We sell therapy equipment from a catalogue to rehabilitation clinics, physiotherapy schools and care homes. They ask for a ceiling-track patient lift that also bears part of a patient's weight during walking practice.

1. Volume is 200 installations a year, at a works cost of at most €6,000 each.
2. Two patients train at once, each up to 200 kg. Static test at 1.5 times the load (ISO 10535).
3. Patients walk an endless circuit of at least 15 m. The same lift must also reach a line down the middle of the room, at least 4 m in from the circuit. A hanging patient changes over within 15 s.
4. The clear area is 4.8 by 7.2 m under a suspended ceiling at 2.55 m, with M10 anchor rods from the slab above.
5. The harness hooks travel from 50 mm above the floor to at least 1.7 m, at 25 mm/s or more on average with full load. Expect two full lifts and lowerings an hour for each patient.
6. It follows a walking patient at up to 1 m/s, with at most 75 N of drag at full load. Patients stray until the line hangs 12° off plumb across the track, or 15° along it.
7. A broken drive must not drop anyone. Staff can stop it by hand, make five full lifts in a power cut, and lower a patient with no electricity at all.
8. One harness comes with each installation; clinics order more apart. It fits chests of 1,000 to 1,250 mm and thighs of 500 to 600 mm.
9. All equipment together hangs no more than 160 kg on the ceiling, without patients.
10. Indoor use, IP21, mains 100 to 240 V.

We have a sheet-metal shop, machining, welding, painting, a sewing room and assembly with a test bay. Regular suppliers do castings, forgings, plastics, profiles, gears, springs, heat treatment, plating and electronics.

# The design

**What a leaning patient does to the track**

200 kg is 1,962 N. I size for 14° across the track, so that the brief's 12° has a margin. The side pull is 1,962 × sin 14° = 475 N. It acts 254 mm below the rail's slot, which makes 121 N m. With treads 21 mm either side of the middle and a hoist of 11 kg, each near wheel carries (121 / 0.021 + 2,010) / 4 = 1,940 N. The far wheels lift, so the rail must also hold them down.

Two hoists nose to tail stand 424 mm apart. Astride one hanger between 1,420 mm spans, with both patients hanging plumb, they load it with 2 × 2,070 × 0.85 = 3.5 kN.

**From the circuit to the middle line**

| Option | Result |
|---|---|
| Travelling cross beam | The chosen rail would sag 33 mm over 3.75 m, and the patient would tow the beam |
| Curved switch | A 700 mm bend takes 825 mm each way, out of the circuit and the middle line |
| **Turntable** | A 260 mm rail in a 480 mm square housing |

The loop measures 3,750 by 5,910 mm between centre lines, 18.1 m round. A spur runs down its middle. The trolley is 180 mm long over its buffers, so it fits on the turning rail. A sprung bolt locks the table in both places, a second bolt holds the trolley, and guards close the open rail ends. The circuit is broken while the table faces the spur, and a guard stops whoever walks it; the buyer has yet to say whether that will do.

**One rail section**

Steel of the same section would weigh 10.1 kg/m, or 233 kg over 23 m, which breaks the 160 kg limit. Aluminium weighs 3.5 kg/m, or 80 kg. One die serves every rail, 4.6 km a year, which suits the cost aim.

The lips are 10 mm thick under the wheels. The sides are 5.7 mm thick there and hang from two closed chambers, whose floors keep the far wheels down. Two hoists centred in one span give 2,070 N × 0.498 m = 1,030 N m. On about 23 cm³ that is 45 MPa.

Spring pins carry the lips across fixed joints. The turntable's free ends can't be pinned, so the turning rail and its stubs are 6061-T6 and the rest 6063-T6.

**A towed trolley that can take a bend**

A travel drive on each hoist would add two motors and drag against a walking patient. Cost and the 75 N limit rule it out.

Four guide wheels in one rigid line would need (57² − 19²) / (2 × 700) = 2.1 mm of play in the bend. There is 0.6 mm. So two bogies swivel on 14 mm posts, each with two load wheels and two guide wheels. A sleeve on each post rolls on the slot's edge under side pull. At 14° a post bends just below its bogie with 60 N m / 267 mm³ = 225 MPa, and the axle's hole weakens it further up, so it is tempered 42CrMo4.

**The winch**

A 6 mm rope on a 40 mm drum needs about 15 turns, and the load would wander 90 mm sideways. A 25 by 1.2 mm tape winds on itself and stays in the middle. Its cost is a growing radius, up to 39 mm.

| Axis | Needs | Gets |
|---|---|---|
| Lift | 1,980 N × 0.039 m = 77 N m | 18 × 100/22 × 0.97 = 79 N m |
| Holding 300 kg | 0.42 N m at the armature, without friction | 0.5 N m from the brake |
| Turntable | About 1 N m of friction; 8.8 N m with a patient at 12° | 7 N m, too little at 12°; clutch slips at 10 |

The lift gears are module 1 and mesh over 10 mm. 77 N m / 0.05 m = 1,540 N gives about 470 MPa at the pinion's root, hence case-hardened steel. The spool runs on two 6804 bearings between 9.53 mm side plates.

A patient who leans while the table turns adds torque, because the trolley may stand 19 mm off centre. Above about 9° the motor's 7 N m is used up. The brief's 12° takes 1,962 × sin 12° × 0.019 + 1 = 8.8 N m, so the table needs a stronger gearmotor.

**Broken drive, dead mains**

Two latches on the spool fly out if the tape runs away, at an estimated 0.8 m/s. Once out, they meet one of three catches every 60°, after at most 41 mm of tape. I estimate 10.6 kN in the tape, which is rated 15 kN. Both figures are still to be tested.

Two 12 V 2.9 Ah batteries ride in each hoist. Five lifts of 66 s at 10 A take 0.92 Ah. A red cord stops the hoist, and pulled right down it lowers through a fuse of its own. With no electricity, a 4 mm hex bit turns the armature against the brake, at 0.65 mm a turn. That is about 1,500 turns a metre: a few minutes with a cordless driver, some 25 by hand crank. Nobody should hang that long because a driver's battery is flat too, so each installation must come with a hand drill geared 1:4, a 4 mm bit 150 mm long and a step, which aren't in the model yet: the armature's socket lies 2.17 m up and about 100 mm inside the tub. At 60 turns of its crank a minute, a metre takes 1,500 / (4 × 60), or about 6 minutes.

**Bar and harness**

The bar is 9.53 mm stainless plate with both hooks cut in one piece. It turns on a needle thrust bearing and rocks 20° each way. Chest belts and leg straps run through ladder locks, and the thigh cuffs close with hook tape, so one harness should cover the girths.

**Materials and processes**

| Pieces | Material | Process and what it asks |
|---|---|---|
| Rails | 6063-T6, 6061-T6 | Extruded; corners roll-bent |
| Hangers | S355 | Laser-cut, bent, powder coated |
| Joiners, rail nuts | S235 | Sawn from flat bar, tapped |
| Side plates, turntable frame, disc | 6061-T6 | Laser-cut; seats machined |
| Wheels, post sleeves | Acetal | Turned; bearings snap in |
| Spool | C45 | Turned, milled with the latch studs |
| Gear, pinion shaft | 16MnCr5 | Hobbed, hardened, ground |
| Bar, swivel, stem | Stainless 420 | Laser-cut or turned |
| Lid, tub | ABS V0 | Injection moulded, 1° draft; 400 of each a year |
| Tub's foot edge, plug sleeve | Soft foam | Moulded by a supplier, glued on |
| Turntable housing | ABS | Vacuum formed whole, sawn in four |
| Harness | Polyester | Cut and sewn |

Gearmotor, brake, slewing ring, solenoid bolts, bearings, switches, batteries, charger and buckles are bought.

**Current and leads**

One charger feeds copper strips in the rail's roof, and jumpers bridge the joints. A collector on each bogie brings down one pole between the posts. The turning rail's strip is dead, so a hoist doesn't charge there. The handset clips onto the bar's pad, on a coiled cord from the hoist, and its sideways keys work the table by radio.

**Hanging it and getting inside**

The spool, shafts and roller go between the side plates, then motor, base, board and batteries. Lid, trolley and tub follow. On site the hoists run in at open rail ends before the loop is closed. With the table against its stop, a straight bar lines up each stub before its screws are tightened. The turntable cover's quarters slide off sideways. The tub comes down 220 mm on its leads, which unplug.

**Against the brief**

| Target | Verdict |
|---|---|
| €6,000 | Not costed; one die, towed travel and standard drives serve it |
| 200 kg each | To be tested: at the top, patient and bar need 77 of the 79 N m, and the harness about 1 more |
| 1.5 times static, ISO 10535 | To be tested |
| Circuit, middle line | Met: 18.1 m, 4.8 m |
| Changeover in 15 s | 5 s of turning; whole cycle to be tested with the stronger gearmotor |
| Area | Met: 4.29 by 6.45 m with the bars hanging plumb and turned outward |
| Ceiling | Met: the highest nut is at 2.48 m; the M10 rods' bending under side pull, their braces and slab anchors are still to be worked out |
| Hooks | Met: 18 mm to 1.91 m |
| Lift speed | Met: 29 mm/s on average |
| Duty | Not shown: 4 × 66 s an hour is 7%, but the motor's 10%, if of the usual 10 minutes, is 60 s; its supplier must confirm longer runs |
| 1 m/s, 75 N drag | About 50 N estimated; to be tested |
| 12° and 15° | Tape clear to 14° and 18°; strength to be tested |
| Fall arrest | To be tested |
| Hand stop | Met: red cord on each hoist |
| Lowering with no electricity | Possible with the hand drill, which is still to be added, but about 1,500 turns a metre; to be tested and timed with 200 kg before release |
| Five lifts in a power cut | 0.92 Ah without the lowerings; 2.9 Ah is a 20-hour rating, and far less comes out at 10 A; to be worked out, then tested |
| Girths | Estimated 890–1,390 and 450–670 mm; to be fitted |
| 160 kg | 125 to 145 kg estimated; to be weighed |
| IP21 | Missed as drawn: a 40 mm hole and four 12 mm slots in the turntable housing's top admit drips, and the hole a 12.5 mm probe; all need a cover, then a test |
| Mains | Met by the charger, 100–240 V |

The weakest places at 14° are the turning rail's ends, with an estimated factor of 1.5 against yield, and the load wheel bearings, whose outer row is close to its static rating. With 1.5 times the load at that lean, the rail would reach yield and the bearings pass their rating: unless the static test is plumb, both must be made stronger. The motor's current is the only measure of load. It says nothing while the brake holds, so the share of a walking patient's weight that is borne isn't shown; a load cell must be added. The low ceiling leaves the hoists' undersides near 2.0 m, within reach of a tall person's head. Each tub therefore has a soft foam edge round its foot, about 20 mm thick at the bottom and at least 6 at the top, and the handset's plug, which hangs down to 1.99 m, a foam sleeve 10 mm thick that ends 6 mm below it. The flat underside stays hard. Whether both are thick enough is to be found by test before release; for the two hoists they weigh about 0.1 kg. A bar that is turned under the plug presses its pad into the sleeve over about the last centimetre of the lift.

design.py (build123d, millimetres) builds the pieces and their assembly, and ends with product, the parts list, where each made piece names the folder of its shop programs. Part 1 of 5:

FILE: design.py
"""Ceiling-track gait training lift: a closed rail loop with a spur and a turntable, two 200 kg tape hoists, their bars and handsets, and a harness."""

import math
from collections import defaultdict
from functools import cache

from build123d import *


# ---- Track
RAIL_Z = 2300  # the rail's underside above the floor
RAIL_W, RAIL_H, RAIL_SLOT, RAIL_EDGE = 66, 80, 20, 2
RAIL_WALL, RAIL_LIP, ROOF_Z = 3, 10, 64  # wheel tunnel
SLOT_EDGE, TREAD_STEP, BROW_R, RAIL_FILLET = 3, (15.5, 16.5), 0.4, 1.5  # the lip's thickness at the slot; foot and brow of the step up to the tread, from the middle
SIDE_WALL, HAUNCH, LIP_ROOT, RIB_ROOT = (5.7, 4.3), 9, 3, 2.5  # the sides at the lip and above their taper; its height; the fillets at lip and rib
THIN_WALL, CHAMBER_WALL, CHAMBER_KNEE = 2.5, 2, 5  # the top and the channel's sides; the chambers' sides, and the height of their slant to the channel
RAIL_PIN, RAIL_PIN_AT = (5, 30), (23, 4.5)  # the pins that carry each lip across a joint, right under the tread
RIB_Z, RIB_T, GUIDE_GAP = 45, 3.2, 34.6  # the chambers' floors keep the load wheels down, and their inner sides lead the guide wheels
TOP_SLOT, TOP_LIP, CHANNEL_W = 12, 3.2, 26  # mounting channel
NEAR_L, SIDE_L, FAR_L, STUB_L, SPUR_L, TURN_L = 2100, 1420, 590, 334, 1780, 260
SPUR_REACH = SPUR_L + 2 * SIDE_L
BEND_R, BEND_LEG = 700, 125
CORNER = BEND_R + BEND_LEG
LOOP_W, LOOP_L = NEAR_L + 2 * CORNER, 3 * SIDE_L + 2 * CORNER
STUB_OUT = NEAR_L / 2 - FAR_L  # the stubs' ends, from the turntable's axis
STUB_IN = STUB_OUT - STUB_L
TURN_GAP, STUB_DEAD = 0.8, 6  # between the arcs that end the turning rail and the stubs; where a stub's conductor begins
FEED_AT, FEED_D, FEED_TOP = 105, 8, 105  # terminals of the jumpers
CONDUCTOR_W, CONDUCTOR_H, SPUR_DEAD = 19, 3, 200
NEAR_HANGER, SPUR_HANGER = 980, 600  # along their rails
HANGER_L, HANGER_W, HANGER_T, HANGER_TOP, HANGER_RISE, HANGER_SLOPE, HANGER_R, HANGER_PITCH = 156, 50, 4.76, 42, 27, 60, 5, 128
ROD_D, ROD_L, ROD_FOOT = 10, 160, 14  # the rods, class 8.8, go on through the ceiling to their anchors and braces
JOINER_L, JOINER_W, JOINER_T = 150, 25.4, 7.938
CHANNEL_NUT_L, TURN_BAR_L = 25, 250  # cut from the joiners' bar
STOP_AT, STOP_Z = 148, 56  # the end stop's bolt in the spur
STOP_L, STOP_W, STOP_H, STOP_SLEEVE, STOP_HOLE = 40, 34, 52, (11.112, 1.2), 11.2  # sleeve: outside and wall
CAP_T, CAP_WALL, CAP_DEPTH, CAP_GRIP = 3, 2.5, 14, 0.5

# ---- Turntable; heights from the rail's underside
HOOD_W, HOOD_H, HOOD_R, HOOD_EDGE, HOOD_DRAFT, HOOD_WALL = 480, 170, 70, 32, 3, 3
HOOD_GAP, HOOD_SEAM = 2, 0.5  # round the rails, and between the four quarters
HOOD_SPLIT, FEED_SLIT, FEED_Z = 36, 8, 122  # where the pan meets the hood; the slits that the feed cables leave by, and their height
PAN_BORE, PAN_NOTCH = TURN_L + 6, (174, 49, 4)  # round the turning rail; reach, half width and radius round the trolley sensors
HOOD_SLOT, HOOD_NECK, HOOD_EYE = 12, (9.4, 14), 40  # a quarter slides onto its rod along the slot, and clicks past the neck; the opening where the slots meet
HOOD_WASHER = (10.5, 30, 2.5)  # ISO 7093 M10
FRAME_W, FRAME_T, FRAME_R, FRAME_BORE, FRAME_ROD = 440, 12, 50, 86, 170
PACKER_L, PACKER_W, PACKER_T, STUB_SCREWS = 76, 50, 16, (160, 204)
DISC_D, DISC_T, TURN_SCREWS = 250, 9.5, [(x, 0) for x in (-116, -82, 82, 116)]
RING_ID, RING_MID, RING_OD, RING_H, RING_PCD_IN, RING_PCD_OUT, RING_SCREWS = 55, 85, 120, 15, 65, 105, 8  # crossed roller ring RU85
RING_SEAT, HUB_D, HUB_PILOT, SPINDLE_D, SPINDLE_FLAT, SPINDLE_L = 1, 80, 30, 12, 4.5, 24
BRIDGE_L, BRIDGE_W, BRIDGE_TOP, BRIDGE_RISE, BRIDGE_PITCH, BRIDGE_BORE = 216, 56, 128, 24, 198, 20
BRACKET_T, BRACKET_R = 2.66, 3  # of the bridge
GUARD_T, GUARD_TOP, GUARD_POST = 6.35, 21, (19.05, 5)  # the guards lie level with the trolley's buffers; post: outside and wall
MOON_R, MOON_EDGE, MOON_POSTS = TURN_L / 2, 35, [(-45, 72), (45, 72)]  # the guards that turn
SECTOR_R, SECTOR_SPAN, SECTOR_POST, SECTORS = (132, 170), 58, (153, 14), (45, 104, 225)  # the fixed guards
QUARTER, TURN_STOP, TURN_PIN, TURN_SLOT = 90, (68, 135), (10, 28), 11.113  # the pin and the slot that end the turn in each locked place
BOLT_STROKE, BOLT_PITCH, BOLT_FLANGE = 10, 44, 3  # of both solenoid bolts
LOCK_AT, LOCK_BOLT, LOCK_REACH, LOCK_NOSE, LOCK_BODY, LOCK_PLUNGER = (112, 120), 10, 28, (16, 17.5), (32, 45), (20, 20)  # the bolt that locks the table
LOCK_HOLE, LOCK_TAPER = 10.3, (4, 20)  # its bored holes; length and half angle of its point
HOLDER_Z, HOLDER_BOLT, HOLDER_NOSE, HOLDER_BODY, HOLDER_PLUNGER = 35, 8, (12, 3.5), (22, 38), (14, 16)  # the bolt that goes in between a trolley's load wheels
JOINT_SENSOR, JOINT_SENSOR_AT, JOINT_SENSOR_HOLES = (40, 26, 12), (148, 10.5), [(-10, -6), (10, -6)]  # on a stub's side, screwed into the lip, its face 2.5 above the trolley plate
STUB_TAP_DEPTH = 5  # of its screws' threads
TURN_MOTOR_HOLES, TURN_MOTOR_H = [(x, y) for x in (-18, 18) for y in (-14, 14)], 28
TURN_BOARD, SENSOR_R, SIGHT_D = (-140, 0), 98, 14  # the board; the switches that tell the places, and the disc's window for them
CHARGER_AT, CHARGER, RECEIVER_AT, RECEIVER = (130, 95), (52, 130, 32), (-45, 172), (40, 76, 22)  # width, pitch of the screws, height
TURN_PLUGS = {"supply": (28, 48), "radio": (12, 48), "lock": (-8, 48), "left stub": (-28, 48), "motor": (42, 20),
              "holder": (28, -48), "spur": (14, -48), "loop": (2, -48), "right stub": (-13, -48), "spur stub": (-28, -48)}  # on the turntable's board
FRAME_WINDOWS = [(x, y, 60, 60) for x, y in ((-120, 120), (-120, -120), (130, -100))]
FRAME_Z = RAIL_H + PACKER_T
FRAME_TOP = FRAME_Z + FRAME_T
RING_Z = FRAME_TOP - RING_SEAT
HUB_H = RING_Z - RAIL_H - DISC_T

# ---- Trolley; x along the rail from the tape, heights from the rail's underside
WHEEL_D, WHEEL_W, WHEEL_LIP, WHEEL_BORE, WHEEL_BARB, GUIDE_D, GUIDE_W, O_RING = 34, 14, 1.5, 19, 21.4, 32, 10, (28, 3)
WHEEL_EDGE = 1  # a load wheel's outer chamfer, which clears the lip's fillet
LOAD_BEARING, GUIDE_BEARING = "30-8", "608"  # a load wheel's bearing has two rows, for the patient's pull across the rail
BOGIE_L, BOGIE_W, BOGIE_H, BOGIE_TOP, BOGIE_X, GUIDE_X, BUFFER_Z = 64, 19.05, 31.75, 39.5, 38, 19, 20
BUFFER, BUFFER_STUD, BUFFER_DEPTH = (25, 20), (6, 10), BOGIE_L / 2 - GUIDE_X  # diameter and length of the rubber and of its stud; its thread in the bogie
SPACER_D, SPACER_H, AXLE_D, POST_D, POST_HEAD, SLEEVE_D = 12, 4, 8, 14, (24, 4), 18
BUSH_D, BUSH_FLANGE, BUSH_TAIL = 25, (34, 4), (21, 11)
TROLLEY_L, TROLLEY_W, TROLLEY_T, TROLLEY_TOP, TROLLEY_SCREW_X = 176, 90, 9.53, -5, 68
TROLLEY_WIRE_Y, TROLLEY_WIRE_D, COLLECTOR_H = 6, 6, 4  # the charge leads come down between the bogies
ARM_W, ARM_HEAD, BUMPER, BUMPER_T, BUMPER_OUT, DOVETAIL = 24, 14, (10, 50), 10, 25, (6, 20, 26)  # the bumpers reach past the covers, also in a bend; dovetail: depth, neck, root
AXLE_Z = RAIL_LIP + WHEEL_D / 2
WHEEL_Y = BOGIE_W / 2 + SPACER_H  # the inner face of a load wheel's bearing
EAR_Z = TROLLEY_TOP - TROLLEY_T
POST_FOOT = EAR_Z - BUSH_FLANGE[1] - BUSH_TAIL[1]
RUN, CLIP_PLAY, LEAD_IN = 0.04, 0.1, 0.4  # what a running shaft is under its hole, the end float behind a clip, the chamfer of a seat
SEAT_FIT = 0.02  # what a bearing's seat is under its ring (N7)

# ---- Housing
CASE_X, CASE_TOP, SEAM_Z, CASE_FOOT, CASE_WALL, CASE_DRAFT = -20, -18, -60, -255, 2.3, 1
CASE_PLAN = (374, 286, 40)  # length, width and corner radius at the seam
CASE_BOW, BEVEL_BOW = 8, 1  # how far each side bows out, and each side of the bevels
TUB_BEVEL = [(CASE_FOOT, 324, 238, 52), (CASE_FOOT + 16, 351, 263, 46), (CASE_FOOT + 56, 384, 296, 42)]  # height, length, width, corner radius
LID_BEVEL = [(CASE_TOP, 312, 224, 58), (CASE_TOP - 14, 352, 264, 54), (CASE_TOP - 54, 404, 316, 50)]
LIP_H, LIP_PLAY = 4, 0.15
COLLAR = (164, 82)  # the opening for the trolley
CUP_D, TUB_SCREWS, LID_SCREWS = 12, [(CASE_X, -105), (CASE_X, 105)], [(-118, 0), (98, 0)]
SOCKET_AT, PULL_AT, LAMP_AT, PANEL_HOLE = (-95, -103), (47, -95), (-90, 62), 16.4
EYE_W, EYE_H, EYE_Z = 8, 20, -120
KEY_WAY_D = 14  # the plugged way to the motor's shaft, for lowering by hand
PANEL_PLAN, PANEL_T = (290, 156, 62), 1
RATING_PLATE, RATING_PLATE_AT = (110, 28, 0.5), (45, 95)
FOOT_EDGE = (16, 1, 6)  # the foam round the tub's foot: height, how far it stays inside the seam's outline, and its lower edge's radius
PLUG_SLEEVE = (38, 17, (18.1, 31), (9.2, 10))  # the foam on the handset's plug: outside, where it begins, and its bores
TOGGLE_Z = -590

# ---- Chassis; the side plates lie in x and z, and w runs across them toward the motor
GAP, SIDE_T, SHEET_T = 60, 9.53, 4.76
SIDE_X0, SIDE_X1, SIDE_TOP, SIDE_FOOT, EAR_W = -165.5, 110, -38, -215, 24
SIDE_STEP = (-135, -100)  # the corner that is cut away for the wiring
SIDE_WINDOWS = [(-120, -137, 44, 38), (-85, -81, 54, 50), (-46, -191, 72, 26), (-122, -184, 48, 22)]  # x, z, length, height
MOTOR_WINDOWS = [(-48, -140, 44, 56), (-14, -65, 52, 22), (62, -184, 62, 26), (12, -148, 50, 26)]
BOARD_WINDOWS = [(80, -66, 40, 28), (58, -188, 56, 26), (-74, -140, 30, 42)]
TOP_SCREWS, FOOT_SCREWS = (-108, 97), (-120, 98)
SPOOL_Z, MODULE, GEAR_TEETH, PINION_TEETH, BACKLASH = -100, 1, 100, 22, 0.06
TAPE_W, TAPE_T = 25, 1.2
CORE_D, FLANGE_D, FLANGE_T, SPOOL_GAP, SPOOL_L, SPOOL_BORE, COIL_D = 40, 82, 6, 26, 56, 28, 68
GEAR_W, GEAR_WEB, GEAR_RIM, GEAR_FILLET, GEAR_PCD, GEAR_SCREWS, GEAR_WINDOW = 10, 5, 90, 1.2, 66, 6, 15
ANCHOR, ANCHOR_L, ANCHOR_HOLE, ANCHOR_NOTCH, ANCHOR_FLAT, ANCHOR_ACCESS = (21, 270), 40, 6.1, 6.8, 16.6, 9  # the tape's loop lies on a flat of the core
SPOOL_AXLE_D, SPIGOT_D, SPIGOT_L, SPIGOT_THREAD = 20, 15, 9, 17
JOURNAL_D, SHAFT_D, PINION_W, STUB_D, SHAFT_END, KEY, KEY_DEPTH = 17.01, 19, 12, 14, 82, (5, 25, 62), 3  # key: width, length, middle
ROLLER_D, ROLLER_RIM, ROLLER_L, ROLLER_Z, ROLLER_AXLE_D, NEEDLE = 20, 24, 33, -190, 10, (14, 15)  # needle bearing HK1015
BLIND = 5.3  # depth of the seats that hold the roller's axle and the battery rods
LEVER_T, PIVOT_D, PIVOT_L, POST_HOLE = 4.76, 8, 6, 3  # latch and tape lever
LATCH_PIVOT, LATCH_BAND, LATCH_TIP, LATCH_NOSE, LATCH_TAIL, LATCH_SWING = (32, 150), (25, 40), 80, (6, 95), (4.5, 14), 18  # radii and angles on the spool
LATCH_FACE, LATCH_POST, SPOOL_POST, CATCH_R, CATCHES = (10, -72), (34, 100), (30, 25), 51, (35, 95, 155)  # face: length and heading
LATCHES, LATCH_BOSS = (-43, 137), 10  # two latches and three catches meet every 60 degrees
LATCH_JOURNAL, LATCH_STUD_L, LATCH_SEAT, LATCH_HEAD = 14, 5.3, 6, (17, 4.7)  # the spool's stud that a latch turns on, longer than the thickest plate; the pin in it, and its head
LEVER_AT, LEVER_W, LEVER_ARM, FEELER, LEVER_BOW, LEVER_SWING, LEVER_SPRING = (56, -122), 10, 48, (-55, -42), 80, 4.55, 39
SWITCH, SWITCH_HOLES, PLUNGER_X, PLUNGER_OUT, PLUNGER_TRAVEL = (27.8, 15.9, 10.3), [(11.1, -5.15), (-11.1, 5.15)], 9, 2.5, 2.3  # V-type microswitch
TOP_SWITCH, END_SWITCH, SLACK_SWITCH, TOP_PRESSED = (-63, -241.5, 0), (86, -138.45, 0), (-24, -196, -90), 1.7  # x, z, angle
LUGS, LUG_T, WORM_Y, WORM_Z, MOTOR_TAIL, BRAKE_L, BRAKE_PITCH = [(38, 30), (-34, 34), (10, -57)], 11, -34, 33, -148, 26, 38
BRAKE_HUB, BRAKE_HUB_BORE = (12.7, 10), 8.03  # across flats and length; bore
BATTERY, SIDE_BATTERY_X, STRAP_Z, BATTERY_PAD = (79, 56, 100), 47.5, -165, (60, 44)  # 12 V 2.9 Ah lead battery
BATTERY_ROOM, CUSHION, CUSHION_T = 2, (40, 24), 3  # room for a large or swollen case; foam takes it up
STRAP_W, STRAP_T, STRAP_R, STRAP_EAR, END_STRAP_LEG = 16, 1.52, 1.5, 16, 20
BOARD, BOARD_T, BOARD_AT, BOARD_FEET, FOOT_H = (100, 110), 1.6, (-75, -115), [(x, y) for x in (-45, 45) for y in (-50, 50)], 10
PLUGS = {"battery": (42, -20), "stop": (42, -4), "motor": (42, 12), "brake": (42, 28), "charge": (26, 48), "lamp": (12, 48), "eye 1": (-4, 48), "eye 2": (-22, 48),
         "handset": (28, -48), "lower": (24, -39), "top": (8, -48), "slack": (-8, -48), "end": (-23, -48), "radio": (-20, 40)}  # on the control board
TRANSMITTER, TRANSMITTER_AT = (36, 20, 8), (28, -51)  # outside the board plate
BRACKET_FOOT, BRACKET_SETTING, SLACK_BRACKET, TOP_BRACKET = 18, 2, (26, 32), (32, 28.5)  # the switches' brackets: width and upright
MOUTH, MOUTH_SLOT, MOUTH_DROP, MOUTH_PLAY = (36, 48), (20, 36), 20, 1.2
TAPE_GUIDE, THROAT, THROAT_R, THROAT_FLARE, GUIDE_SCREWS = (26, 38, 33.5), (10, 28), 2.5, 4, [(9, -11), (9, 11), (-9, 11)]  # the fixed fairlead inside the mouth
TAPE_SLOT, LIMIT_WING = (9, 31), (17, 8)  # the tape meets the fairlead before the slot in the bottom plate
LIMIT_PLATE, LIMIT_T, LIMIT_GUIDES, LIMIT_SCREW, LIMIT_TRAVEL, LIMIT_STOPS = (84, 62), 3, (-30, 30), 25, 8, (-25, 25)
LIMIT_SLEEVE = 10.5  # the limit plate's long guides on its two shoulder screws, inside the springs
SIDE_MID, SIDE_OUT = (GAP + SIDE_T) / 2, GAP / 2 + SIDE_T
PINION_X = MODULE * (GEAR_TEETH + PINION_TEETH) / 2
ROLLER_X = (ROLLER_D + TAPE_T) / 2
FLANGE_W = SPOOL_GAP / 2 + FLANGE_T
LATCH_STUD = LATCH_JOURNAL - 2 * RUN
BASE_Z = SIDE_FOOT - SHEET_T
LIMIT_Z = BASE_Z - LIMIT_SCREW
WING_Z = TOP_SWITCH[1] + SWITCH[1] / 2 + PLUNGER_OUT - TOP_PRESSED - LIMIT_Z  # its underside, above the limit plate's
END_STRAP_AT, BATTERY_TOP = SIDE_X0 - STRAP_R, SIDE_FOOT + BATTERY[2] + BATTERY_ROOM + 3
END_BATTERY_X, SIDE_CELL_X = END_STRAP_AT + BATTERY[0] / 2, SIDE_BATTERY_X - BATTERY_ROOM / 2
BATTERY_RODS, BATTERY_PIN = [(END_STRAP_AT + BATTERY[0] + BATTERY_ROOM + 3, STRAP_Z - 6), (END_BATTERY_X, BATTERY_TOP)], (SIDE_BATTERY_X - 16, BATTERY_TOP)
STRAP_PITCH = BATTERY[0] + BATTERY_ROOM + STRAP_EAR + 8
END_STRAP_X = SIDE_X0 + 12
STROKE = 2145

# ---- Bar; from its rock pin
BAR_T, BAR_TOP, BAR_FOOT, BAR_ROCK = 9.53, 16, -28, 20
BAR_NECK, BAR_THROAT = [(197, -38), (195, -70)], (218, 247, -72)
HOOK_INSIDE, HOOK_TIP, HOOK_OUTSIDE = [(255, -60), (247, -48)], [(232, -41), (235, -35)], [(252, -38), (271, -62), (247, -90)]
PAD_TOP, PAD_FOOT, PAD_END, PAD_T, PAD_EDGE = 28, -31, [(210, -20), (215, -90)], 17, 11
SWIVEL_D, SWIVEL_FOOT, SWIVEL_H, SWIVEL_SILL, SWIVEL_SLOT, TAPE_PIN_Z, TAPE_PIN_D = 42, 24, 30, 13, 27, 44, 10
STEM_D, STEM_HEAD, STEM_END, FORK_W, ROCK_PIN_D, STEM_BUSH_D = 20, (34, 3.5), -11, 10.4, 8, 23
THRUST, THRUST_WASHER, SWIVEL_POCKET, SWIVEL_FLOOR = (20, 35, 4), 1, 35.4, 5  # needle thrust bearing AXK 2035 between two washers AS 2035
TAPE_SPACER, ROCK_BUSH_D, PAD_SKIN, PAD_EYE = (13, 3.7), 11, 3.5, 18  # the rock pin is seen, greased and drawn through the pad's plugged eyes
EYE_TAIL, EYE_NECK = 40, 22  # the tape's sewn loop above its pin: the bar-tacked length, and the open one

# ---- Handset; from the middle of its seam, the keys toward +z
HANDSET_L, HANDSET_W, HANDSET_R, FRONT_H, BACK_H, SHELL_WALL = 172, (62, 54), (6, 14), 10, 13, 2
DISPLAY, DISPLAY_Y, KEYPAD, KEYPAD_Y, KEYPAD_T, KEYPAD_SUNK = (50, 34), 62, (44, 118), -21, 1, 0.5
KEY_D, KEY_HOLE, KEYS = 15, 13, [(x, KEYPAD_Y + 46 - 23 * row) for row in range(5) for x in (-11, 11)]
HANDSET_SCREWS, BOSS_D, KEY_BOARD, KEY_BOARD_Y, KEY_BOARD_Z, KEY_SOCKET, KEY_SWITCH_H, KEY_GAP, GLAND_D = (38, -9.5, -55.5), 7, (46, 142), -1, -2, 63, 5, 0.3, 8
CORD_D, CORD_SQUEEZE, GRIP_RIB, GRIP_Y = 4.5, 0.6, (14, 1.4), -80  # the shells shut this much tighter than the cord and the neck of its bend relief
CLIP_W, CLIP_T, CLIP_R, CLIP_LEGS, CLIP_PINCH, CLIP_FLARE = 14, 1.21, 6, (52, 30, 8), 8, 40  # the far leg leans in to 31 on the pad of 34, and ends in a lead-in

# ---- Harness
WEB_T, RISER_W, BELT_W, BELT_T, FACE_T, LINING_T = 1.5, 25, 50, 3.5, 4, 5
RISER_L, FRONT_STRAP_L, BELT_L = 650, 410, 210
CHEST, CUFF, PANEL_R = (215, 270), (168, 340), 10
WING_R, CHEST_WING, CUFF_WINGS, HOOK_TAPE = 6, 200, (280, 110), (100, 150)  # what hangs folded behind each panel and cuff
CHEST_BELT, CHEST_BELT_Y, BACK_BELTS = (130, 150, 136), 55, (950, 1005)  # sewn side and the two turns of the tail; heights
LOOP, LONG_LOOP, LOOP_TAIL = (7, 100), (22, 115), 30  # inner radius, length
FOLD_R, BUCKLE_L, LOCK_BAR = 2.1, 48, (8, 6)  # the ladder lock's second bar: how far from the first, and its width
SHORT_STRAP, CLOSING_STRAP, FLOOR_STRAP = (90, 60), (230, 130), (342, 60)  # long side, and the side that is sewn back
LEG_STRAP, LEG_SPLAY = (230, 145), 5  # long side and loose tail; each hangs this many degrees off its buckle's line

POSES = [((-225, 0), 0, 1705, 0, 5.2, -78, 170), ((LOOP_W / 2, 1507), 90, 1790, -55, -1.5, -50, 105)]

# ---- Standard parts
CAP_HEAD, BUTTON_HEAD = {3: 5.5, 5: 8.5, 6: 10, 8: 13, 10: 16}, {4: 7.6, 8: 14}
PITCH = {3: 0.5, 4: 0.7, 5: 0.8, 6: 1, 8: 1.25, 10: 1.5}
CLEAR = {3: 3.4, 4: 4.5, 5: 5.5, 6: 6.6, 8: 9, 10: 11}
BEARINGS = {"608": (8, 22, 7, 12.5), "30-8": (8, 22, 11, 12.5), "6803": (17, 26, 5, 19.9), "6804": (20, 32, 7, 23.8), "6903": (17, 30, 7, 21.2)}  # bore, outside, width, inner ring
E_CLIPS = {6: (12, 0.7), 8: (16, 1)}  # DIN 6799 by groove: outside, thickness
NUT_H, SINK_D = 8.4, 11.2  # ISO 4032 M10; the head of ISO 10642 M5
BASE = (Align.CENTER, Align.CENTER, Align.MIN)
HUNG = (Align.CENTER, Align.CENTER, Align.MAX)


# ======================================================================== sketches that several pieces share

def polar(radius, angle):
    return radius * math.cos(math.radians(angle)), radius * math.sin(math.radians(angle))


def circle_of(pcd, count, first=0):
    return [polar(pcd / 2, first + k * 360 / count) for k in range(count)]


def turned(*steps, start=0, edge=LEAD_IN, bore=()):
    """Half the section of a turned piece. steps and bore: (diameter, length) up the axis from start. Outer corners are chamfered by edge."""
    def line(rows, side):
        z, points = start, []
        for k, (d, length) in enumerate(rows):
            below, above = (side * (d - rows[j][0]) / 2 if 0 <= j < len(rows) else 9 for j in (k - 1, k + 1))
            first, last = (edge if d and step > 2.6 * edge and length > 2.6 * edge else 0 for step in (below, above))
            points += [(d / 2 - side * first, z), (d / 2, z + first), (d / 2, z + length - last), (d / 2 - side * last, z + length)]
            z += length
        return points

    outline = line(steps, 1) + line(bore or [(0, sum(length for _, length in steps))], -1)[::-1]
    with BuildSketch(Plane.XZ) as section:
        Polygon(*[p for p, q in zip(outline, outline[1:] + outline[:1]) if math.dist(p, q) > 1e-6], align=None)
    return section.sketch


def strip_path(start, legs, bends, thickness):
    """Where each leg of a folded strip begins on its underside, and its heading. bends: (angle, inner radius), up is positive."""
    at, heading, path = Vector(*start), 0, []
    for leg, (angle, radius) in zip(legs, [*bends, (0, 0)]):
        path.append((at, heading))
        at = at + Vector(*polar(leg, heading))
        arm = radius + thickness if angle > 0 else -radius
        at = at + Vector(*polar(arm, heading + 90)) - Vector(*polar(arm, heading + angle + 90))
        heading += angle
    return path


def strip(start, legs, bends, thickness):
    """The side view of a folded strip, in the plane XZ."""
    path = strip_path(start, legs, bends, thickness)
    with BuildSketch(Plane.XZ) as side:
        with BuildLine():
            ends = []
            for lift in (0, thickness):
                marks = [(at + Vector(*polar(lift, heading + 90)), Vector(*polar(1, heading))) for at, heading in path]
                for k, ((at, way), leg) in enumerate(zip(marks, legs)):
                    Line(at, at + way * leg)
                    if k < len(bends):
                        TangentArc(at + way * leg, marks[k + 1][0], tangent=way)
                ends.append((marks[0][0], marks[-1][0] + marks[-1][1] * legs[-1]))
            for under, over in zip(*ends):
                Line(under, over)
        make_face()
    return side.sketch


def hat(length, top, rise, slope, radius, thickness):
    """A strip with two feet on z = 0 and a flat top whose underside is at rise."""
    across, up = polar(2 * radius + thickness, slope)[::-1]
    flank = (rise - (2 * radius + thickness - up)) / math.sin(math.radians(slope))
    foot = (length - top) / 2 - across - polar(flank, slope)[0]
    return (-length / 2, 0), (foot, flank, top, flank, foot), [(slope * way, radius) for way in (1, -1, -1, 1)], thickness


def loop(radius, length, back=None, tail=LOOP_TAIL, gap=WEB_T, thickness=WEB_T):
    """A loop of webbing round the y axis: one side is flat; the other ends at back, and its tail lies gap from the first."""
    tuck, drop = 3, 2 * radius - gap
    run, reach = (back or length) - tail, radius + thickness + tuck
    flank = math.sqrt(run**2 + (reach - drop) ** 2 - reach**2)
    slope = math.degrees(math.atan2(reach, flank) - math.atan2(reach - drop, run))
    return (-length, -radius - thickness), (length, flank, tail), [(180 + slope, radius), (-slope, tuck)], thickness


def tapped(size, depth=None):
    """A tapped hole at the active locations: through, or blind with its tap drill running on."""
    Hole(size / 2, depth)
    if depth:
        Hole((size - PITCH[size]) / 2, depth + 3 * PITCH[size])


def led_in(d, depth=None):
    """A bore with a lead-in, down from the active locations."""
    CounterSinkHole(d / 2, d / 2 + LEAD_IN, depth, counter_sink_angle=90)


def windows(rows, radius=8):
    for x, y, length, height in rows:
        with Locations((x, y)):
            RectangleRounded(length, height, radius, mode=Mode.SUBTRACT)


def facing(x, y, z, way, across=None):
    """A place whose z axis points along way."""
    return Location(Plane((x, y, z), x_dir=across, z_dir=way))


def involute(teeth):
    """A spur gear's outline, with a tooth on the x axis."""
    pitch_r = MODULE * teeth / 2
    base_r, root_r, tip_r = pitch_r * math.cos(math.radians(20)), pitch_r - 1.25 * MODULE, pitch_r + MODULE
    unroll = lambda r: math.tan(a := math.acos(min(base_r / r, 1))) - a
    half = lambda r: math.degrees((math.pi * MODULE / 2 - BACKLASH) / (2 * pitch_r) + unroll(pitch_r) - unroll(r))
    low_r, step = max(base_r, root_r), 360 / teeth
    with BuildLine() as tooth:
        for side in (-1, 1):
            ThreePointArc(*[polar(r, side * half(r)) for r in (low_r, pitch_r, tip_r)])
            if low_r > root_r:
                Line(*[polar(r, side * half(low_r)) for r in (root_r, low_r)])
        CenterArc((0, 0), tip_r, -half(tip_r), 2 * half(tip_r))
        CenterArc((0, 0), root_r, half(low_r), step - 2 * half(low_r))
    return Face(Wire([edge.rotate(Axis.Z, k * step) for k in range(teeth) for edge in tooth.edges()]))


HANGER_STRIP = hat(HANGER_L, HANGER_TOP, HANGER_RISE, HANGER_SLOPE, HANGER_R, HANGER_T)
BRIDGE_STRIP = hat(BRIDGE_L, BRIDGE_TOP, BRIDGE_RISE, 90, BRACKET_R, BRACKET_T)
SIDE_STRAP_STRIP = hat(STRAP_PITCH + STRAP_EAR, BATTERY[0] + BATTERY_ROOM - 2 * STRAP_R, BATTERY[1] + BATTERY_ROOM, 90, STRAP_R, STRAP_T)
END_STRAP_STRIP = (-END_STRAP_LEG, -SIDE_OUT - STRAP_T), (END_STRAP_LEG - STRAP_R, 2 * (SIDE_OUT - STRAP_R), END_STRAP_LEG - STRAP_R), [(90, STRAP_R)] * 2, STRAP_T
SLACK_STRIP, TOP_STRIP = (((-BRACKET_FOOT - STRAP_R - STRAP_T, 0), (BRACKET_FOOT, upright), [(90, STRAP_R)], STRAP_T) for _, upright in (SLACK_BRACKET, TOP_BRACKET))
CLIP_STRIP = (-CLIP_LEGS[0] - CLIP_R, 0), (CLIP_LEGS[0], 2 * (PAD_T - CLIP_R) + 1, *CLIP_LEGS[1:]), [(90, CLIP_R), (90 + CLIP_PINCH, CLIP_R), (-CLIP_FLARE, CLIP_R)], CLIP_T


# ======================================================================== track

RAIL_PIN_DEPTH, TUNNEL = RAIL_PIN[1] / 2 + 2, [RAIL_W / 2 - wall for wall in SIDE_WALL]  # half the tunnel's width, at the lip and at the rib
RAIL_PINS = [(side * RAIL_PIN_AT[0], RAIL_PIN_AT[1]) for side in (-1, 1)]
STUB_TAPS = [(JOINT_SENSOR_AT[0] - STUB_IN + x, JOINT_SENSOR_AT[1] + z) for x, z in JOINT_SENSOR_HOLES]
BOLT_SCREWS = [(0, side * BOLT_PITCH / 2) for side in (-1, 1)]
HOLDER_SEAT = facing(0, -RAIL_W / 2, HOLDER_Z, (0, -1, 0), (0, 0, 1))


@cache
def rail_section():
    """Each thick lip spreads a wheel's load along its side, which hangs from a closed chamber."""
    half, (low, inside), web = RAIL_W / 2, TUNNEL, ROOF_Z + RAIL_WALL
    guide, channel, (foot, brow) = GUIDE_GAP / 2, CHANNEL_W / 2, TREAD_STEP
    inner, outer, floor, top = guide + CHAMBER_WALL, half - CHAMBER_WALL, RIB_Z + RIB_T, RAIL_H - THIN_WALL
    with BuildSketch() as chamber:
        Polygon((inner, floor), (outer, floor), (outer, top), (channel + THIN_WALL, top), (channel + THIN_WALL, ROOF_Z + CHAMBER_KNEE), (inner, ROOF_Z), align=None)
        fillet(chamber.vertices(), RAIL_FILLET)
    with BuildSketch() as section:
        Polygon((RAIL_SLOT / 2, 0), (half, 0), (half, RAIL_H), (TOP_SLOT / 2, RAIL_H), (TOP_SLOT / 2, RAIL_H - TOP_LIP), (channel, RAIL_H - TOP_LIP),
                (channel, web), (0, web), (0, ROOF_Z), (guide, ROOF_Z), (guide, RIB_Z), (inside, RIB_Z), (inside, RAIL_LIP + HAUNCH), (low, RAIL_LIP),
                (brow, RAIL_LIP), (foot, SLOT_EDGE), (RAIL_SLOT / 2, SLOT_EDGE), align=None)
        fillet(section.vertices().group_by(Axis.X)[-1], RAIL_EDGE)
        for corner, radius in (((low, RAIL_LIP), LIP_ROOT), ((inside, RIB_Z), RIB_ROOT), ((foot, SLOT_EDGE), RAIL_FILLET), ((brow, RAIL_LIP), BROW_R)):
            fillet(section.vertices().sort_by_distance(corner)[0], radius)
        add(chamber.sketch, mode=Mode.SUBTRACT)
        mirror(about=Plane.YZ)
    return section.sketch


def straight_rail(length, feeds):
    """An end that joins another rail has a feed hole and two pin holes."""
    with BuildPart() as rail:
        extrude(Plane.YZ * rail_section(), length)
        for x in feeds:
            with Locations((x, 0, ROOF_Z + RAIL_WALL / 2)):
                Hole(FEED_D / 2, RAIL_WALL)
            with Locations(*[facing(length * (x > length / 2), y, z, (x - length / 2, 0, 0)) for y, z in RAIL_PINS]):
                Hole(RAIL_PIN[0] / 2, RAIL_PIN_DEPTH)
    return rail.part


def both_feeds(length):
    return FEED_AT, length - FEED_AT


def make_near_rail():
    return straight_rail(NEAR_L, both_feeds(NEAR_L))


def make_side_rail():
    return straight_rail(SIDE_L, both_feeds(SIDE_L))


def make_far_rail():
    return straight_rail(FAR_L, both_feeds(FAR_L))


def make_stub_rail():
    """Its inner end is an arc about the turntable's axis. Both sides are tapped, and the trolley sensor goes on the one that has no guard."""
    with BuildPart() as rail:
        add(straight_rail(STUB_L, [STUB_L - FEED_AT]))
        with Locations((-STUB_IN, 0)):
            Cylinder(TURN_L / 2 + TURN_GAP, RAIL_H, align=BASE, mode=Mode.SUBTRACT)
        with Locations(*[facing(x, side * RAIL_W / 2, z, (0, side, 0)) for side in (-1, 1) for x, z in STUB_TAPS]):
            tapped(3, STUB_TAP_DEPTH)
    return rail.part


def make_turning_rail():
    """Its ends are arcs; they cross each tread aslant, so a wheel is on the stub before it has left this rail."""
    with BuildPart() as rail:
        extrude(Plane.YZ * rail_section(), TURN_L / 2, both=True)
        Cylinder(TURN_L / 2, RAIL_H, align=BASE, mode=Mode.INTERSECT)
        with Locations(HOLDER_SEAT):
            Hole(HOLDER_NOSE[0] / 2, SIDE_WALL[0])
            with Locations(*BOLT_SCREWS):
                Hole(2, SIDE_WALL[0])
    return rail.part


def make_spur_rail():
    with BuildPart() as rail:
        add(straight_rail(SPUR_L, [SPUR_L - FEED_AT]))
        with Locations(facing(STOP_AT, 0, STOP_Z, (0, 1, 0))):
            Hole(STOP_HOLE / 2, RAIL_W)
    return rail.part


CORNER_FEEDS = [(FEED_AT, 0), (CORNER, CORNER - FEED_AT)]


def corner_path():
    with BuildLine() as path:
        FilletPolyline((0, 0), (CORNER, 0), (CORNER, CORNER), radius=BEND_R)
    return path.line


def make_corner_rail():
    with BuildPart() as rail:
        sweep(Plane.YZ * rail_section(), corner_path())
        with Locations(*[(x, y, ROOF_Z + RAIL_WALL / 2) for x, y in CORNER_FEEDS]):
            Hole(FEED_D / 2, RAIL_WALL)
        with Locations(*[place for y, z in RAIL_PINS for place in (facing(0, y, z, (-1, 0, 0)), facing(CORNER + y, CORNER, z, (0, 1, 0)))]):
            Hole(RAIL_PIN[0] / 2, RAIL_PIN_DEPTH)
    return rail.part


def make_conductor(length=None):
    """Two copper strips in a PVC carrier, for a straight rail of that length or for a corner."""
    with BuildPart() as conductor:
        with BuildSketch(Plane.YZ):
            with Locations((0, ROOF_Z - CONDUCTOR_H / 2)):
                Rectangle(CONDUCTOR_W, CONDUCTOR_H)
        extrude(amount=length) if length else sweep(path=corner_path())
    return conductor.part


def make_feed_terminal():
    with BuildPart() as terminal:
        revolve(turned((FEED_D + 0.1, RAIL_WALL), (TOP_SLOT - 1, 4), (FEED_D, FEED_TOP - ROOF_Z - RAIL_WALL - 12), (FEED_D - 2, 8), start=ROOF_Z))
    return terminal.part


def make_hanger():
    with BuildPart() as hanger:
        extrude(strip(*HANGER_STRIP), HANGER_W / 2, both=True)
        fillet(hanger.edges().filter_by(Axis.Z).filter_by(lambda e: abs(e.center().X) > HANGER_PITCH / 2), 6)
        Hole(CLEAR[ROD_D] / 2)
        with GridLocations(HANGER_PITCH, 0, 2, 1):
            Hole(CLEAR[8] / 2)
    return hanger.part


NUT_BARS = {"joiner": (JOINER_L, (-HANGER_PITCH / 2, HANGER_PITCH / 2)), "channel nut": (CHANNEL_NUT_L, (0,)),
            "stub bar": (PACKER_L, [r - sum(STUB_SCREWS) / 2 for r in STUB_SCREWS]), "turning bar": (TURN_BAR_L, [x for x, _ in TURN_SCREWS])}  # length, threads


def nut_bar(length, threads):
    """Slides into a rail's channel from the end. It can't turn there, and lies under both lips with its whole length."""
    with BuildPart() as bar:
        Box(length, JOINER_W, JOINER_T, align=HUNG)
        with Locations(*[(x, 0) for x in threads]):
            tapped(8)
    return bar.part


def make_joiner():
    return nut_bar(*NUT_BARS["joiner"])


def make_channel_nut():
    return nut_bar(*NUT_BARS["channel nut"])


def make_stub_bar():
    return nut_bar(*NUT_BARS["stub bar"])


def make_turning_bar():
    return nut_bar(*NUT_BARS["turning bar"])


def make_end_stop():
    with BuildPart() as stop:
        Box(STOP_L, STOP_H, STOP_W, align=HUNG)
        fillet(stop.edges().filter_by(Axis.Z), 3)
        with Locations((0, STOP_BOLT)):
            Hole(STOP_HOLE / 2)
    return stop.part


STOP_BOLT, STOP_SLEEVE_L = STOP_H / 2 - (ROOF_Z - 0.2 - STOP_Z), RAIL_W


def make_stop_sleeve():
    """Goes through the end stop and both chambers, so that the bolt can't crush them. It works in shear, and the bolt's lock nut takes 8 N m."""
    with BuildPart() as sleeve:
        Cylinder(STOP_SLEEVE[0] / 2, STOP_SLEEVE_L)
        Hole(STOP_SLEEVE[0] / 2 - STOP_SLEEVE[1])
    return sleeve.part


def make_end_cap():
    """Covers the spur's end; its two soft tongues are squeezed into the wheel tunnel."""
    (low, high), foot, top = (half + 0.2 for half in TUNNEL), RAIL_LIP - CAP_GRIP, RIB_Z + CAP_GRIP
    with BuildPart() as cap:
        with BuildSketch():
            with Locations((0, RAIL_H / 2)):
                RectangleRounded(RAIL_W, RAIL_H, RAIL_EDGE)
            with Locations((0, RAIL_H)):
                Rectangle(TOP_SLOT, 2 * TOP_LIP, mode=Mode.SUBTRACT)
        extrude(amount=-CAP_T, taper=2)
        with BuildSketch():
            Polygon((low - CAP_WALL, foot), (low - LIP_ROOT / 2, foot), (low, foot + LIP_ROOT), (high, RAIL_LIP + HAUNCH), (high, top - RIB_ROOT),
                    (high - RIB_ROOT / 2, top), (high - CAP_WALL, top), (high - CAP_WALL, RAIL_LIP + HAUNCH), align=None)
            mirror(about=Plane.YZ)
        extrude(amount=CAP_DEPTH, taper=0.6)
    return cap.part


# ======================================================================== turntable

def hood_body(inset=0, to=HOOD_H):
    """The hood as a solid from its split up, or with to=0 its pan."""
    way = 1 if to > HOOD_SPLIT else -1
    with BuildPart() as body:
        with BuildSketch(Plane((0, 0, HOOD_SPLIT), x_dir=(1, 0, 0), z_dir=(0, 0, way))):
            RectangleRounded(HOOD_W - 2 * inset, HOOD_W - 2 * inset, HOOD_R - inset)
        extrude(amount=abs(to - HOOD_SPLIT) - inset, taper=HOOD_DRAFT)
        fillet(body.edges().group_by(Axis.Z)[-1 if way > 0 else 0], HOOD_EDGE - inset)
    return body.part


STUB_ANGLES, SENSOR_SIDES = (0, 180, 270), (-1, -1, 1)
FRAME_RODS = [(x, y) for x in (-FRAME_ROD, FRAME_ROD) for y in (-FRAME_ROD, FRAME_ROD)]
MAINS_AT = (140, 140)  # the mains cord rises through a quarter's slot
HOOD_SLOT_L = math.hypot(FRAME_ROD, FRAME_ROD) - HOOD_NECK[1]

def make_hood_quarter():
    """Is clamped between two washers on its rod, and comes off sideways while the turntable hangs."""
    with BuildPart() as hood:
        add(hood_body())
        add(hood_body(HOOD_WALL), mode=Mode.SUBTRACT)
        with Locations((HOOD_SEAM / 2, HOOD_SEAM / 2)):
            Box(HOOD_W, HOOD_W, HOOD_H, align=Align.MIN, mode=Mode.INTERSECT)
        with Locations(*[Rot(Z=angle) * Pos(HOOD_W / 2, 0) for angle in (0, 90)]):
            Box(30, RAIL_W + 2 * HOOD_GAP, RAIL_H + HOOD_GAP, align=BASE, mode=Mode.SUBTRACT)
            Box(30, FEED_SLIT, FEED_Z + FEED_SLIT / 2, align=BASE, mode=Mode.SUBTRACT)
        with BuildSketch(Plane.XY.offset(HOOD_H)):
            Circle(HOOD_EYE / 2)
            SlotCenterPoint((0, 0), polar(HOOD_SLOT_L, 45), HOOD_SLOT)
            SlotCenterPoint((0, 0), (FRAME_ROD, FRAME_ROD), HOOD_NECK[0])
            with Locations((FRAME_ROD, FRAME_ROD)):
                Circle(ROD_D / 2)
        extrude(amount=-2 * HOOD_WALL, mode=Mode.SUBTRACT)
    return hood.part


def pan_opening():
    reach, half, radius = PAN_NOTCH
    with BuildSketch() as opening:
        Circle(PAN_BORE / 2)
        for angle in (0, 90):
            RectangleRounded(2 * reach, 2 * half, radius, rotation=angle)
    return opening.sketch


def make_hood_pan():
    """Is solvent welded under a quarter of the hood, and shuts its underside between the stubs."""
    with BuildPart() as pan:
        add(hood_body(to=0))
        add(hood_body(HOOD_WALL, 0), mode=Mode.SUBTRACT)
        with Locations((RAIL_W / 2 + HOOD_GAP, RAIL_W / 2 + HOOD_GAP)):
            Box(HOOD_W, HOOD_W, HOOD_SPLIT, align=Align.MIN, mode=Mode.INTERSECT)
        extrude(pan_opening(), HOOD_SPLIT, mode=Mode.SUBTRACT)
    return pan.part


SECTOR_POSTS = [polar(SECTOR_POST[0], side * SECTOR_POST[1]) for side in (-1, 1)]
FIXED_POSTS = [polar(SECTOR_POST[0], angle + side * SECTOR_POST[1]) for angle in SECTORS for side in (-1, 1)]
SENSORS = [polar(SENSOR_R, angle) for angle in (225, 315)]
LOCK = polar(*LOCK_AT)
LOCK_HOLES = [polar(LOCK_AT[0], LOCK_AT[1] - turn) for turn in (0, QUARTER)]
BRIDGE_SCREWS, CHARGER_SCREWS, RECEIVER_SCREWS, LOCK_SCREWS = ([(x, y + side * pitch / 2) for side in (-1, 1)] for (x, y), pitch in
                                                               (((0, 0), BRIDGE_PITCH), (CHARGER_AT, CHARGER[1]), (RECEIVER_AT, RECEIVER[1]), (LOCK, BOLT_PITCH)))
FRAME_TAPS = {3: [(TURN_BOARD[0] + x, TURN_BOARD[1] + y) for x, y in BOARD_FEET], 4: BRIDGE_SCREWS + CHARGER_SCREWS + RECEIVER_SCREWS + LOCK_SCREWS,
              5: circle_of(RING_PCD_OUT, RING_SCREWS, 22.5), 8: SENSORS + FIXED_POSTS}
FRAME_HOLES = {CLEAR[8]: [polar(r, angle) for angle in STUB_ANGLES for r in STUB_SCREWS], CLEAR[ROD_D]: FRAME_RODS, 16.5: TURN_SCREWS}
FRAME_SEATS = {TURN_PIN[0]: [polar(*TURN_STOP)], LOCK_NOSE[0]: [LOCK]}
SLOT_SHORT = math.degrees((TURN_SLOT - TURN_PIN[0] - RUN) / 2 / TURN_STOP[0])
SLOT_ENDS = TURN_STOP[1] - QUARTER + SLOT_SHORT, TURN_STOP[1] - SLOT_SHORT
DISC_TAPS = [(x, side * y) for side in (-1, 1) for x, y in MOON_POSTS]
DISC_SINKS = circle_of(RING_PCD_IN, RING_SCREWS, 22.5)


def make_turntable_frame():
    """The stubs hang from its faced underside and the turning rail from the ring's seat, through machined faces only: the treads are level within 0.15."""
    with BuildPart() as frame:
        with BuildSketch():
            RectangleRounded(FRAME_W, FRAME_W, FRAME_R)
            Circle(FRAME_BORE / 2, mode=Mode.SUBTRACT)
            windows(FRAME_WINDOWS)
        extrude(amount=FRAME_T)
        with Locations((0, 0, FRAME_T)):
            Hole((RING_OD + RUN) / 2, RING_SEAT)
        for d, spots in (*FRAME_TAPS.items(), *FRAME_HOLES.items(), *FRAME_SEATS.items()):
            with Locations(*spots):
                Hole(d / 2)
    return frame.part


def make_packer():
    with BuildPart() as packer:
        with BuildSketch():
            RectangleRounded(PACKER_L, PACKER_W, 5)
        extrude(amount=PACKER_T)
        with GridLocations(STUB_SCREWS[1] - STUB_SCREWS[0], 0, 2, 1):
            Hole(CLEAR[8] / 2)
    return packer.part


def make_turning_disc():
    """Carries the turning rail. With either end of its slot against the stop pin, a hole is under the bolt with 0.17 to spare all round, and its window under a sensor."""
    with BuildPart() as disc:
        with BuildSketch():
            Circle(DISC_D / 2)
            SlotArc(Edge.make_circle(TURN_STOP[0], start_angle=SLOT_ENDS[0], end_angle=SLOT_ENDS[1]), TURN_SLOT, mode=Mode.SUBTRACT)
        extrude(amount=DISC_T)
        with Locations(SENSORS[0]):
            Hole(SIGHT_D / 2)
        with Locations((0, 0, DISC_T)):
            led_in(HUB_PILOT)
            with Locations(*LOCK_HOLES):
                led_in(LOCK_HOLE)
        with Locations(*TURN_SCREWS):
            Hole(CLEAR[8] / 2)
        with Locations(*DISC_TAPS):
            tapped(8)
        with Locations(*[facing(x, y, 0, (0, 0, -1)) for x, y in DISC_SINKS]):
            CounterSinkHole(CLEAR[5] / 2, SINK_D / 2, counter_sink_angle=90)
    return disc.part


SPINDLE_TOP = HUB_H + RING_SEAT + BRIDGE_RISE + BRACKET_T + SPINDLE_L


def make_turntable_hub():
    with BuildPart() as hub:
        revolve(turned((HUB_PILOT - RUN, 5), (HUB_D, HUB_H), (RING_ID - RUN, 6), (SPINDLE_D - RUN, SPINDLE_TOP - HUB_H - 6), start=-5))
        with Locations(*DISC_SINKS):
            Hole(CLEAR[5] / 2)
        with Locations((SPINDLE_FLAT, 0, SPINDLE_TOP)):
            Box(SPINDLE_D, SPINDLE_D, SPINDLE_L, align=(Align.MIN, Align.CENTER, Align.MAX), mode=Mode.SUBTRACT)
    return hub.part


def make_slewing_ring(inner):
    bore, outside = (RING_ID, RING_MID - 4) if inner else (RING_MID + 4, RING_OD)
    rollers = 3.9 if inner else 0
    with BuildPart() as ring:
        if inner:
            revolve(turned((outside, 5), (outside + 2 * rollers + 4, 5), (outside, 5), bore=[(bore, RING_H)]))
        else:
            revolve(turned((outside, RING_H), bore=[(bore, 4.95), (bore + 3.9, 5.1), (bore, 4.95)]))
        with Locations(*(DISC_SINKS if inner else FRAME_TAPS[5])):
            Hole(2.5 if inner else CLEAR[5] / 2)
    return ring.part


def make_bridge():
    with BuildPart() as bridge:
        extrude(strip(*BRIDGE_STRIP), BRIDGE_W / 2, both=True)
        Hole(BRIDGE_BORE / 2)
        with Locations(*TURN_MOTOR_HOLES, (-BRIDGE_PITCH / 2, 0), (BRIDGE_PITCH / 2, 0)):
            Hole(CLEAR[4] / 2)
    return bridge.part


def make_turning_guard():
    """One lies each side of the turning rail; they shut every stub that it doesn't meet, all through the turn."""
    with BuildPart() as guard:
        with BuildSketch() as outline:
            Circle(MOON_R)
            with Locations((0, MOON_EDGE)):
                Rectangle(2 * MOON_R, MOON_R, align=(Align.CENTER, Align.MIN), mode=Mode.INTERSECT)
            fillet(outline.vertices().group_by(Axis.Y)[0], 3)
        extrude(amount=-GUARD_T)
        with Locations(*MOON_POSTS):
            Hole(CLEAR[8] / 2)
    return guard.part


def make_fixed_guard():
    """Shuts the turning rail's ends between the stubs."""
    with BuildPart() as guard:
        with BuildSketch() as outline:
            Circle(SECTOR_R[1])
            Circle(SECTOR_R[0], mode=Mode.SUBTRACT)
            Polygon((0, 0), *[polar(FRAME_W, side * SECTOR_SPAN / 2) for side in (-1, 1)], align=None, mode=Mode.INTERSECT)
            fillet(outline.vertices().filter_by(lambda v: abs(v.Y) > 1), 3)
        extrude(amount=-GUARD_T)
        with Locations(*SECTOR_POSTS):
            Hole(CLEAR[8] / 2)
    return guard.part


def guard_post(top):
    with BuildPart() as post:
        Cylinder(GUARD_POST[0] / 2, top - GUARD_TOP, align=BASE)
        Hole(GUARD_POST[0] / 2 - GUARD_POST[1])
    return post.part


def make_short_post():
    return guard_post(RAIL_H)


def make_long_post():
    return guard_post(FRAME_Z)


def make_turn_motor():
    with BuildPart() as motor:
        with BuildSketch():
            with Locations((4, 0)):
                RectangleRounded(58, 40, 5)
        extrude(amount=TURN_MOTOR_H)
        with Locations(facing(33, 6, TURN_MOTOR_H / 2 + 1, (1, 0, 0))):
            Cylinder(TURN_MOTOR_H / 2, 57, align=BASE)
        revolve(turned((18.1, 9.9), (26.1, 8.2), (18.1, 9.9), edge=0), mode=Mode.SUBTRACT)
        with Locations(*TURN_MOTOR_HOLES):
            Hole(2, 8)
    return motor.part


def make_turn_output():
    with BuildPart() as output:
        revolve(turned((18, 10), (26, 8), (18, 10.5), (24, 5)))  # on top, the ring nut that sets its slip clutch
        with BuildSketch():
            Circle(SPINDLE_D / 2)
            with Locations((SPINDLE_FLAT + 0.03, 0)):
                Rectangle(SPINDLE_D, SPINDLE_D, align=(Align.MIN, Align.CENTER), mode=Mode.SUBTRACT)
        extrude(amount=2 * TURN_MOTOR_H, mode=Mode.SUBTRACT)
    return output.part


def eared_case(width, pitch, height):
    with BuildPart() as case:
        with BuildSketch():
            RectangleRounded(width, pitch - 20, 5)
        extrude(amount=height)
        Box(20, pitch + 12, 3, align=BASE)
        with GridLocations(0, pitch, 1, 2):
            Hole(CLEAR[4] / 2)
    return case.part


def solenoid(bolt, nose, body, plunger):
    """The case of a solenoid bolt; its flange lies on z = 0."""
    room = [(bolt, nose[1] + 5), (plunger[0] + 0.1, plunger[1] + BOLT_STROKE)]
    with BuildPart() as case:
        revolve(turned((nose[0] - 0.02, nose[1]), body, start=-nose[1]))
        with BuildSketch():
            SlotCenterToCenter(BOLT_PITCH, 12, rotation=90)
        extrude(amount=BOLT_FLANGE)
        revolve(turned(*room, start=-nose[1], edge=0), mode=Mode.SUBTRACT)
        with Locations(*BOLT_SCREWS):
            Hole(CLEAR[4] / 2)
    return case.part


def make_lock():
    return solenoid(LOCK_BOLT, LOCK_NOSE, LOCK_BODY, LOCK_PLUNGER)


def make_lock_bolt():
    """Drawn shot. It rides on the greased disc, and its point finds the hole from 2 mm off."""
    d, (point, angle) = LOCK_BOLT - 0.05, LOCK_TAPER
    with BuildPart() as bolt:
        revolve(turned((d, LOCK_REACH - point + 5), LOCK_PLUNGER, start=point - LOCK_REACH, edge=0))
        with Locations((0, 0, -LOCK_REACH)):
            Cone(d / 2 - point * math.tan(math.radians(angle)), d / 2, point, align=BASE)
        fillet(bolt.edges().sort_by(Axis.Z)[0], 0.5)
    return bolt.part


def make_holder():
    return solenoid(HOLDER_BOLT, HOLDER_NOSE, HOLDER_BODY, HOLDER_PLUNGER)


def make_holder_bolt():
    """Shot, it keeps a trolley within 19 of the table's middle; one that stands further off stops it with a wheel's side."""
    with BuildPart() as bolt:
        revolve(turned((HOLDER_BOLT - 0.05, HOLDER_NOSE[1] + 5 + BOLT_STROKE), HOLDER_PLUNGER, start=-HOLDER_NOSE[1], edge=1))
    return bolt.part


def make_trolley_sensor():
    """Sees the plate of a trolley whose middle is 47 to 223 from the table's axis. A wheel or buffer is over the joint from 40 to 221; up to 57 a wheel keeps the holder's bolt out."""
    with BuildPart() as sensor:
        with BuildSketch():
            RectangleRounded(*JOINT_SENSOR[:2], 1.5)
            with Locations(*JOINT_SENSOR_HOLES):
                Circle(CLEAR[3] / 2, mode=Mode.SUBTRACT)
        extrude(amount=JOINT_SENSOR[2])
    return sensor.part


def make_proximity_switch():
    with BuildPart() as sensor:
        revolve(turned((8, FRAME_TOP - RAIL_H - DISC_T - 1.5), (12, 4), (8, 12), start=RAIL_H + DISC_T + 1.5 - FRAME_TOP))
    return sensor.part


# ======================================================================== trolley

def make_bogie():
    with BuildPart() as bogie:
        with Locations((0, 0, BOGIE_TOP)):
            Box(BOGIE_L, BOGIE_W, BOGIE_H, align=HUNG)
        with Locations(facing(0, 0, BOGIE_TOP - BOGIE_H, (0, 0, -1))):
            led_in(POST_D)
        with GridLocations(2 * GUIDE_X, 0, 2, 1):
            tapped(8)
        with Locations(facing(0, BOGIE_W / 2, AXLE_Z, (0, 1, 0))):
            led_in(AXLE_D)
        with Locations(facing(BOGIE_L / 2, 0, BUFFER_Z, (1, 0, 0))):
            Hole(BUFFER_STUD[0] / 2, BUFFER_DEPTH)  # tapped through, into the hole of the guide wheel's screw
    return bogie.part


def make_bogie_post():
    with BuildPart() as post:
        revolve(turned(POST_HEAD, (POST_D - RUN, BOGIE_TOP - 0.5 - POST_FOOT), start=POST_FOOT - POST_HEAD[1]))
        with Locations(facing(0, 0, AXLE_Z, (0, 1, 0))):
            Hole(AXLE_D / 2)
    return post.part


def make_post_bush():
    """Its long bore takes the moment of a side pull, with 34 MPa on its edges at 14 degrees."""
    seat, under = TROLLEY_T - 0.3, EAR_Z - POST_FOOT
    with BuildPart() as bush:
        revolve(turned(BUSH_TAIL, BUSH_FLANGE, (BUSH_D + 0.05, seat), start=-under, bore=[(POST_D + 0.03, under + seat)]))
    return bush.part


def make_post_sleeve():
    length = BOGIE_TOP - BOGIE_H - TROLLEY_TOP - 0.2
    with BuildPart() as sleeve:
        revolve(turned((SLEEVE_D, length), bore=[(POST_D + 0.1, length)]))
    return sleeve.part


def clip_groove(size):
    return size, E_CLIPS[size][1] + 0.05


def grooved(d, clip, half, end):
    """The steps of an axle with a groove for a DIN 6799 clip at half each side of its middle."""
    return (d, end), clip_groove(clip), (d, 2 * half), clip_groove(clip), (d, end)


WHEEL_CLIP = WHEEL_Y + BEARINGS[LOAD_BEARING][2] + CLIP_PLAY / 2
WHEEL_AXLE = grooved(AXLE_D - 0.01, 6, WHEEL_CLIP, 1.5)
WHEEL_END = sum(length for _, length in WHEEL_AXLE) / 2


def make_wheel_axle():
    with BuildPart() as axle:
        revolve(turned(*WHEEL_AXLE, start=-WHEEL_END))
    return axle.part


def make_wheel_spacer():
    with BuildPart() as spacer:
        revolve(turned((SPACER_D, SPACER_H), bore=[(AXLE_D + 0.1, SPACER_H)], edge=0.3))
    return spacer.part


def wheel_seat(bearing, width):
    """A tyre's bore: the bearing snaps in between lip and barb."""
    _, outside, length, _ = BEARINGS[bearing]
    return [(WHEEL_BORE, WHEEL_LIP), (outside - 0.09, length + 0.05), (WHEEL_BARB, width - WHEEL_LIP - length - 0.05)]


def make_load_wheel():
    with BuildPart() as wheel:
        revolve(turned((WHEEL_D, WHEEL_W), start=-WHEEL_LIP, bore=wheel_seat(LOAD_BEARING, WHEEL_W), edge=0.5))
        with BuildSketch(Plane.XZ):
            with Locations((WHEEL_D / 2, WHEEL_W - WHEEL_LIP)):
                Polygon((0, 0), (-WHEEL_EDGE, 0), (0, -WHEEL_EDGE), align=None)
        revolve(mode=Mode.SUBTRACT)
    return wheel.part


def make_guide_wheel():
    groove = 3.15
    rim = (GUIDE_D, (GUIDE_W - groove) / 2)
    with BuildPart() as wheel:
        revolve(turned(rim, (O_RING[0], groove), rim, start=-WHEEL_LIP, bore=wheel_seat(GUIDE_BEARING, GUIDE_W), edge=0.5))
    return wheel.part


def make_buffer():
    with BuildPart() as buffer:
        revolve(turned(BUFFER_STUD, BUFFER, start=-BUFFER_STUD[1]))
    return buffer.part


COLLECTOR_Z = BOGIE_TOP + SPACER_H + BEARINGS[GUIDE_BEARING][2]


def make_collector():
    with BuildPart() as collector:
        with GridLocations(2 * GUIDE_X, 0, 2, 1):
            Cylinder(SPACER_D / 2, COLLECTOR_H, align=BASE)
        with BuildSketch(Plane.XY.offset(COLLECTOR_H)):
            RectangleRounded(60, 22, 4)
        extrude(amount=-2)
        with Locations((0, TROLLEY_WIRE_Y, COLLECTOR_H)):
            Box(16, 6, ROOF_Z - CONDUCTOR_H - COLLECTOR_Z - COLLECTOR_H - 0.05, align=BASE)
        with GridLocations(2 * GUIDE_X, 0, 2, 1):
            Hole(4.1)
    return collector.part


TROLLEY_SINKS = [(x, y) for x in (-TROLLEY_SCREW_X, TROLLEY_SCREW_X) for y in (-SIDE_MID, SIDE_MID)]
TROLLEY_WIRES = [(0, side * TROLLEY_WIRE_Y) for side in (-1, 1)]
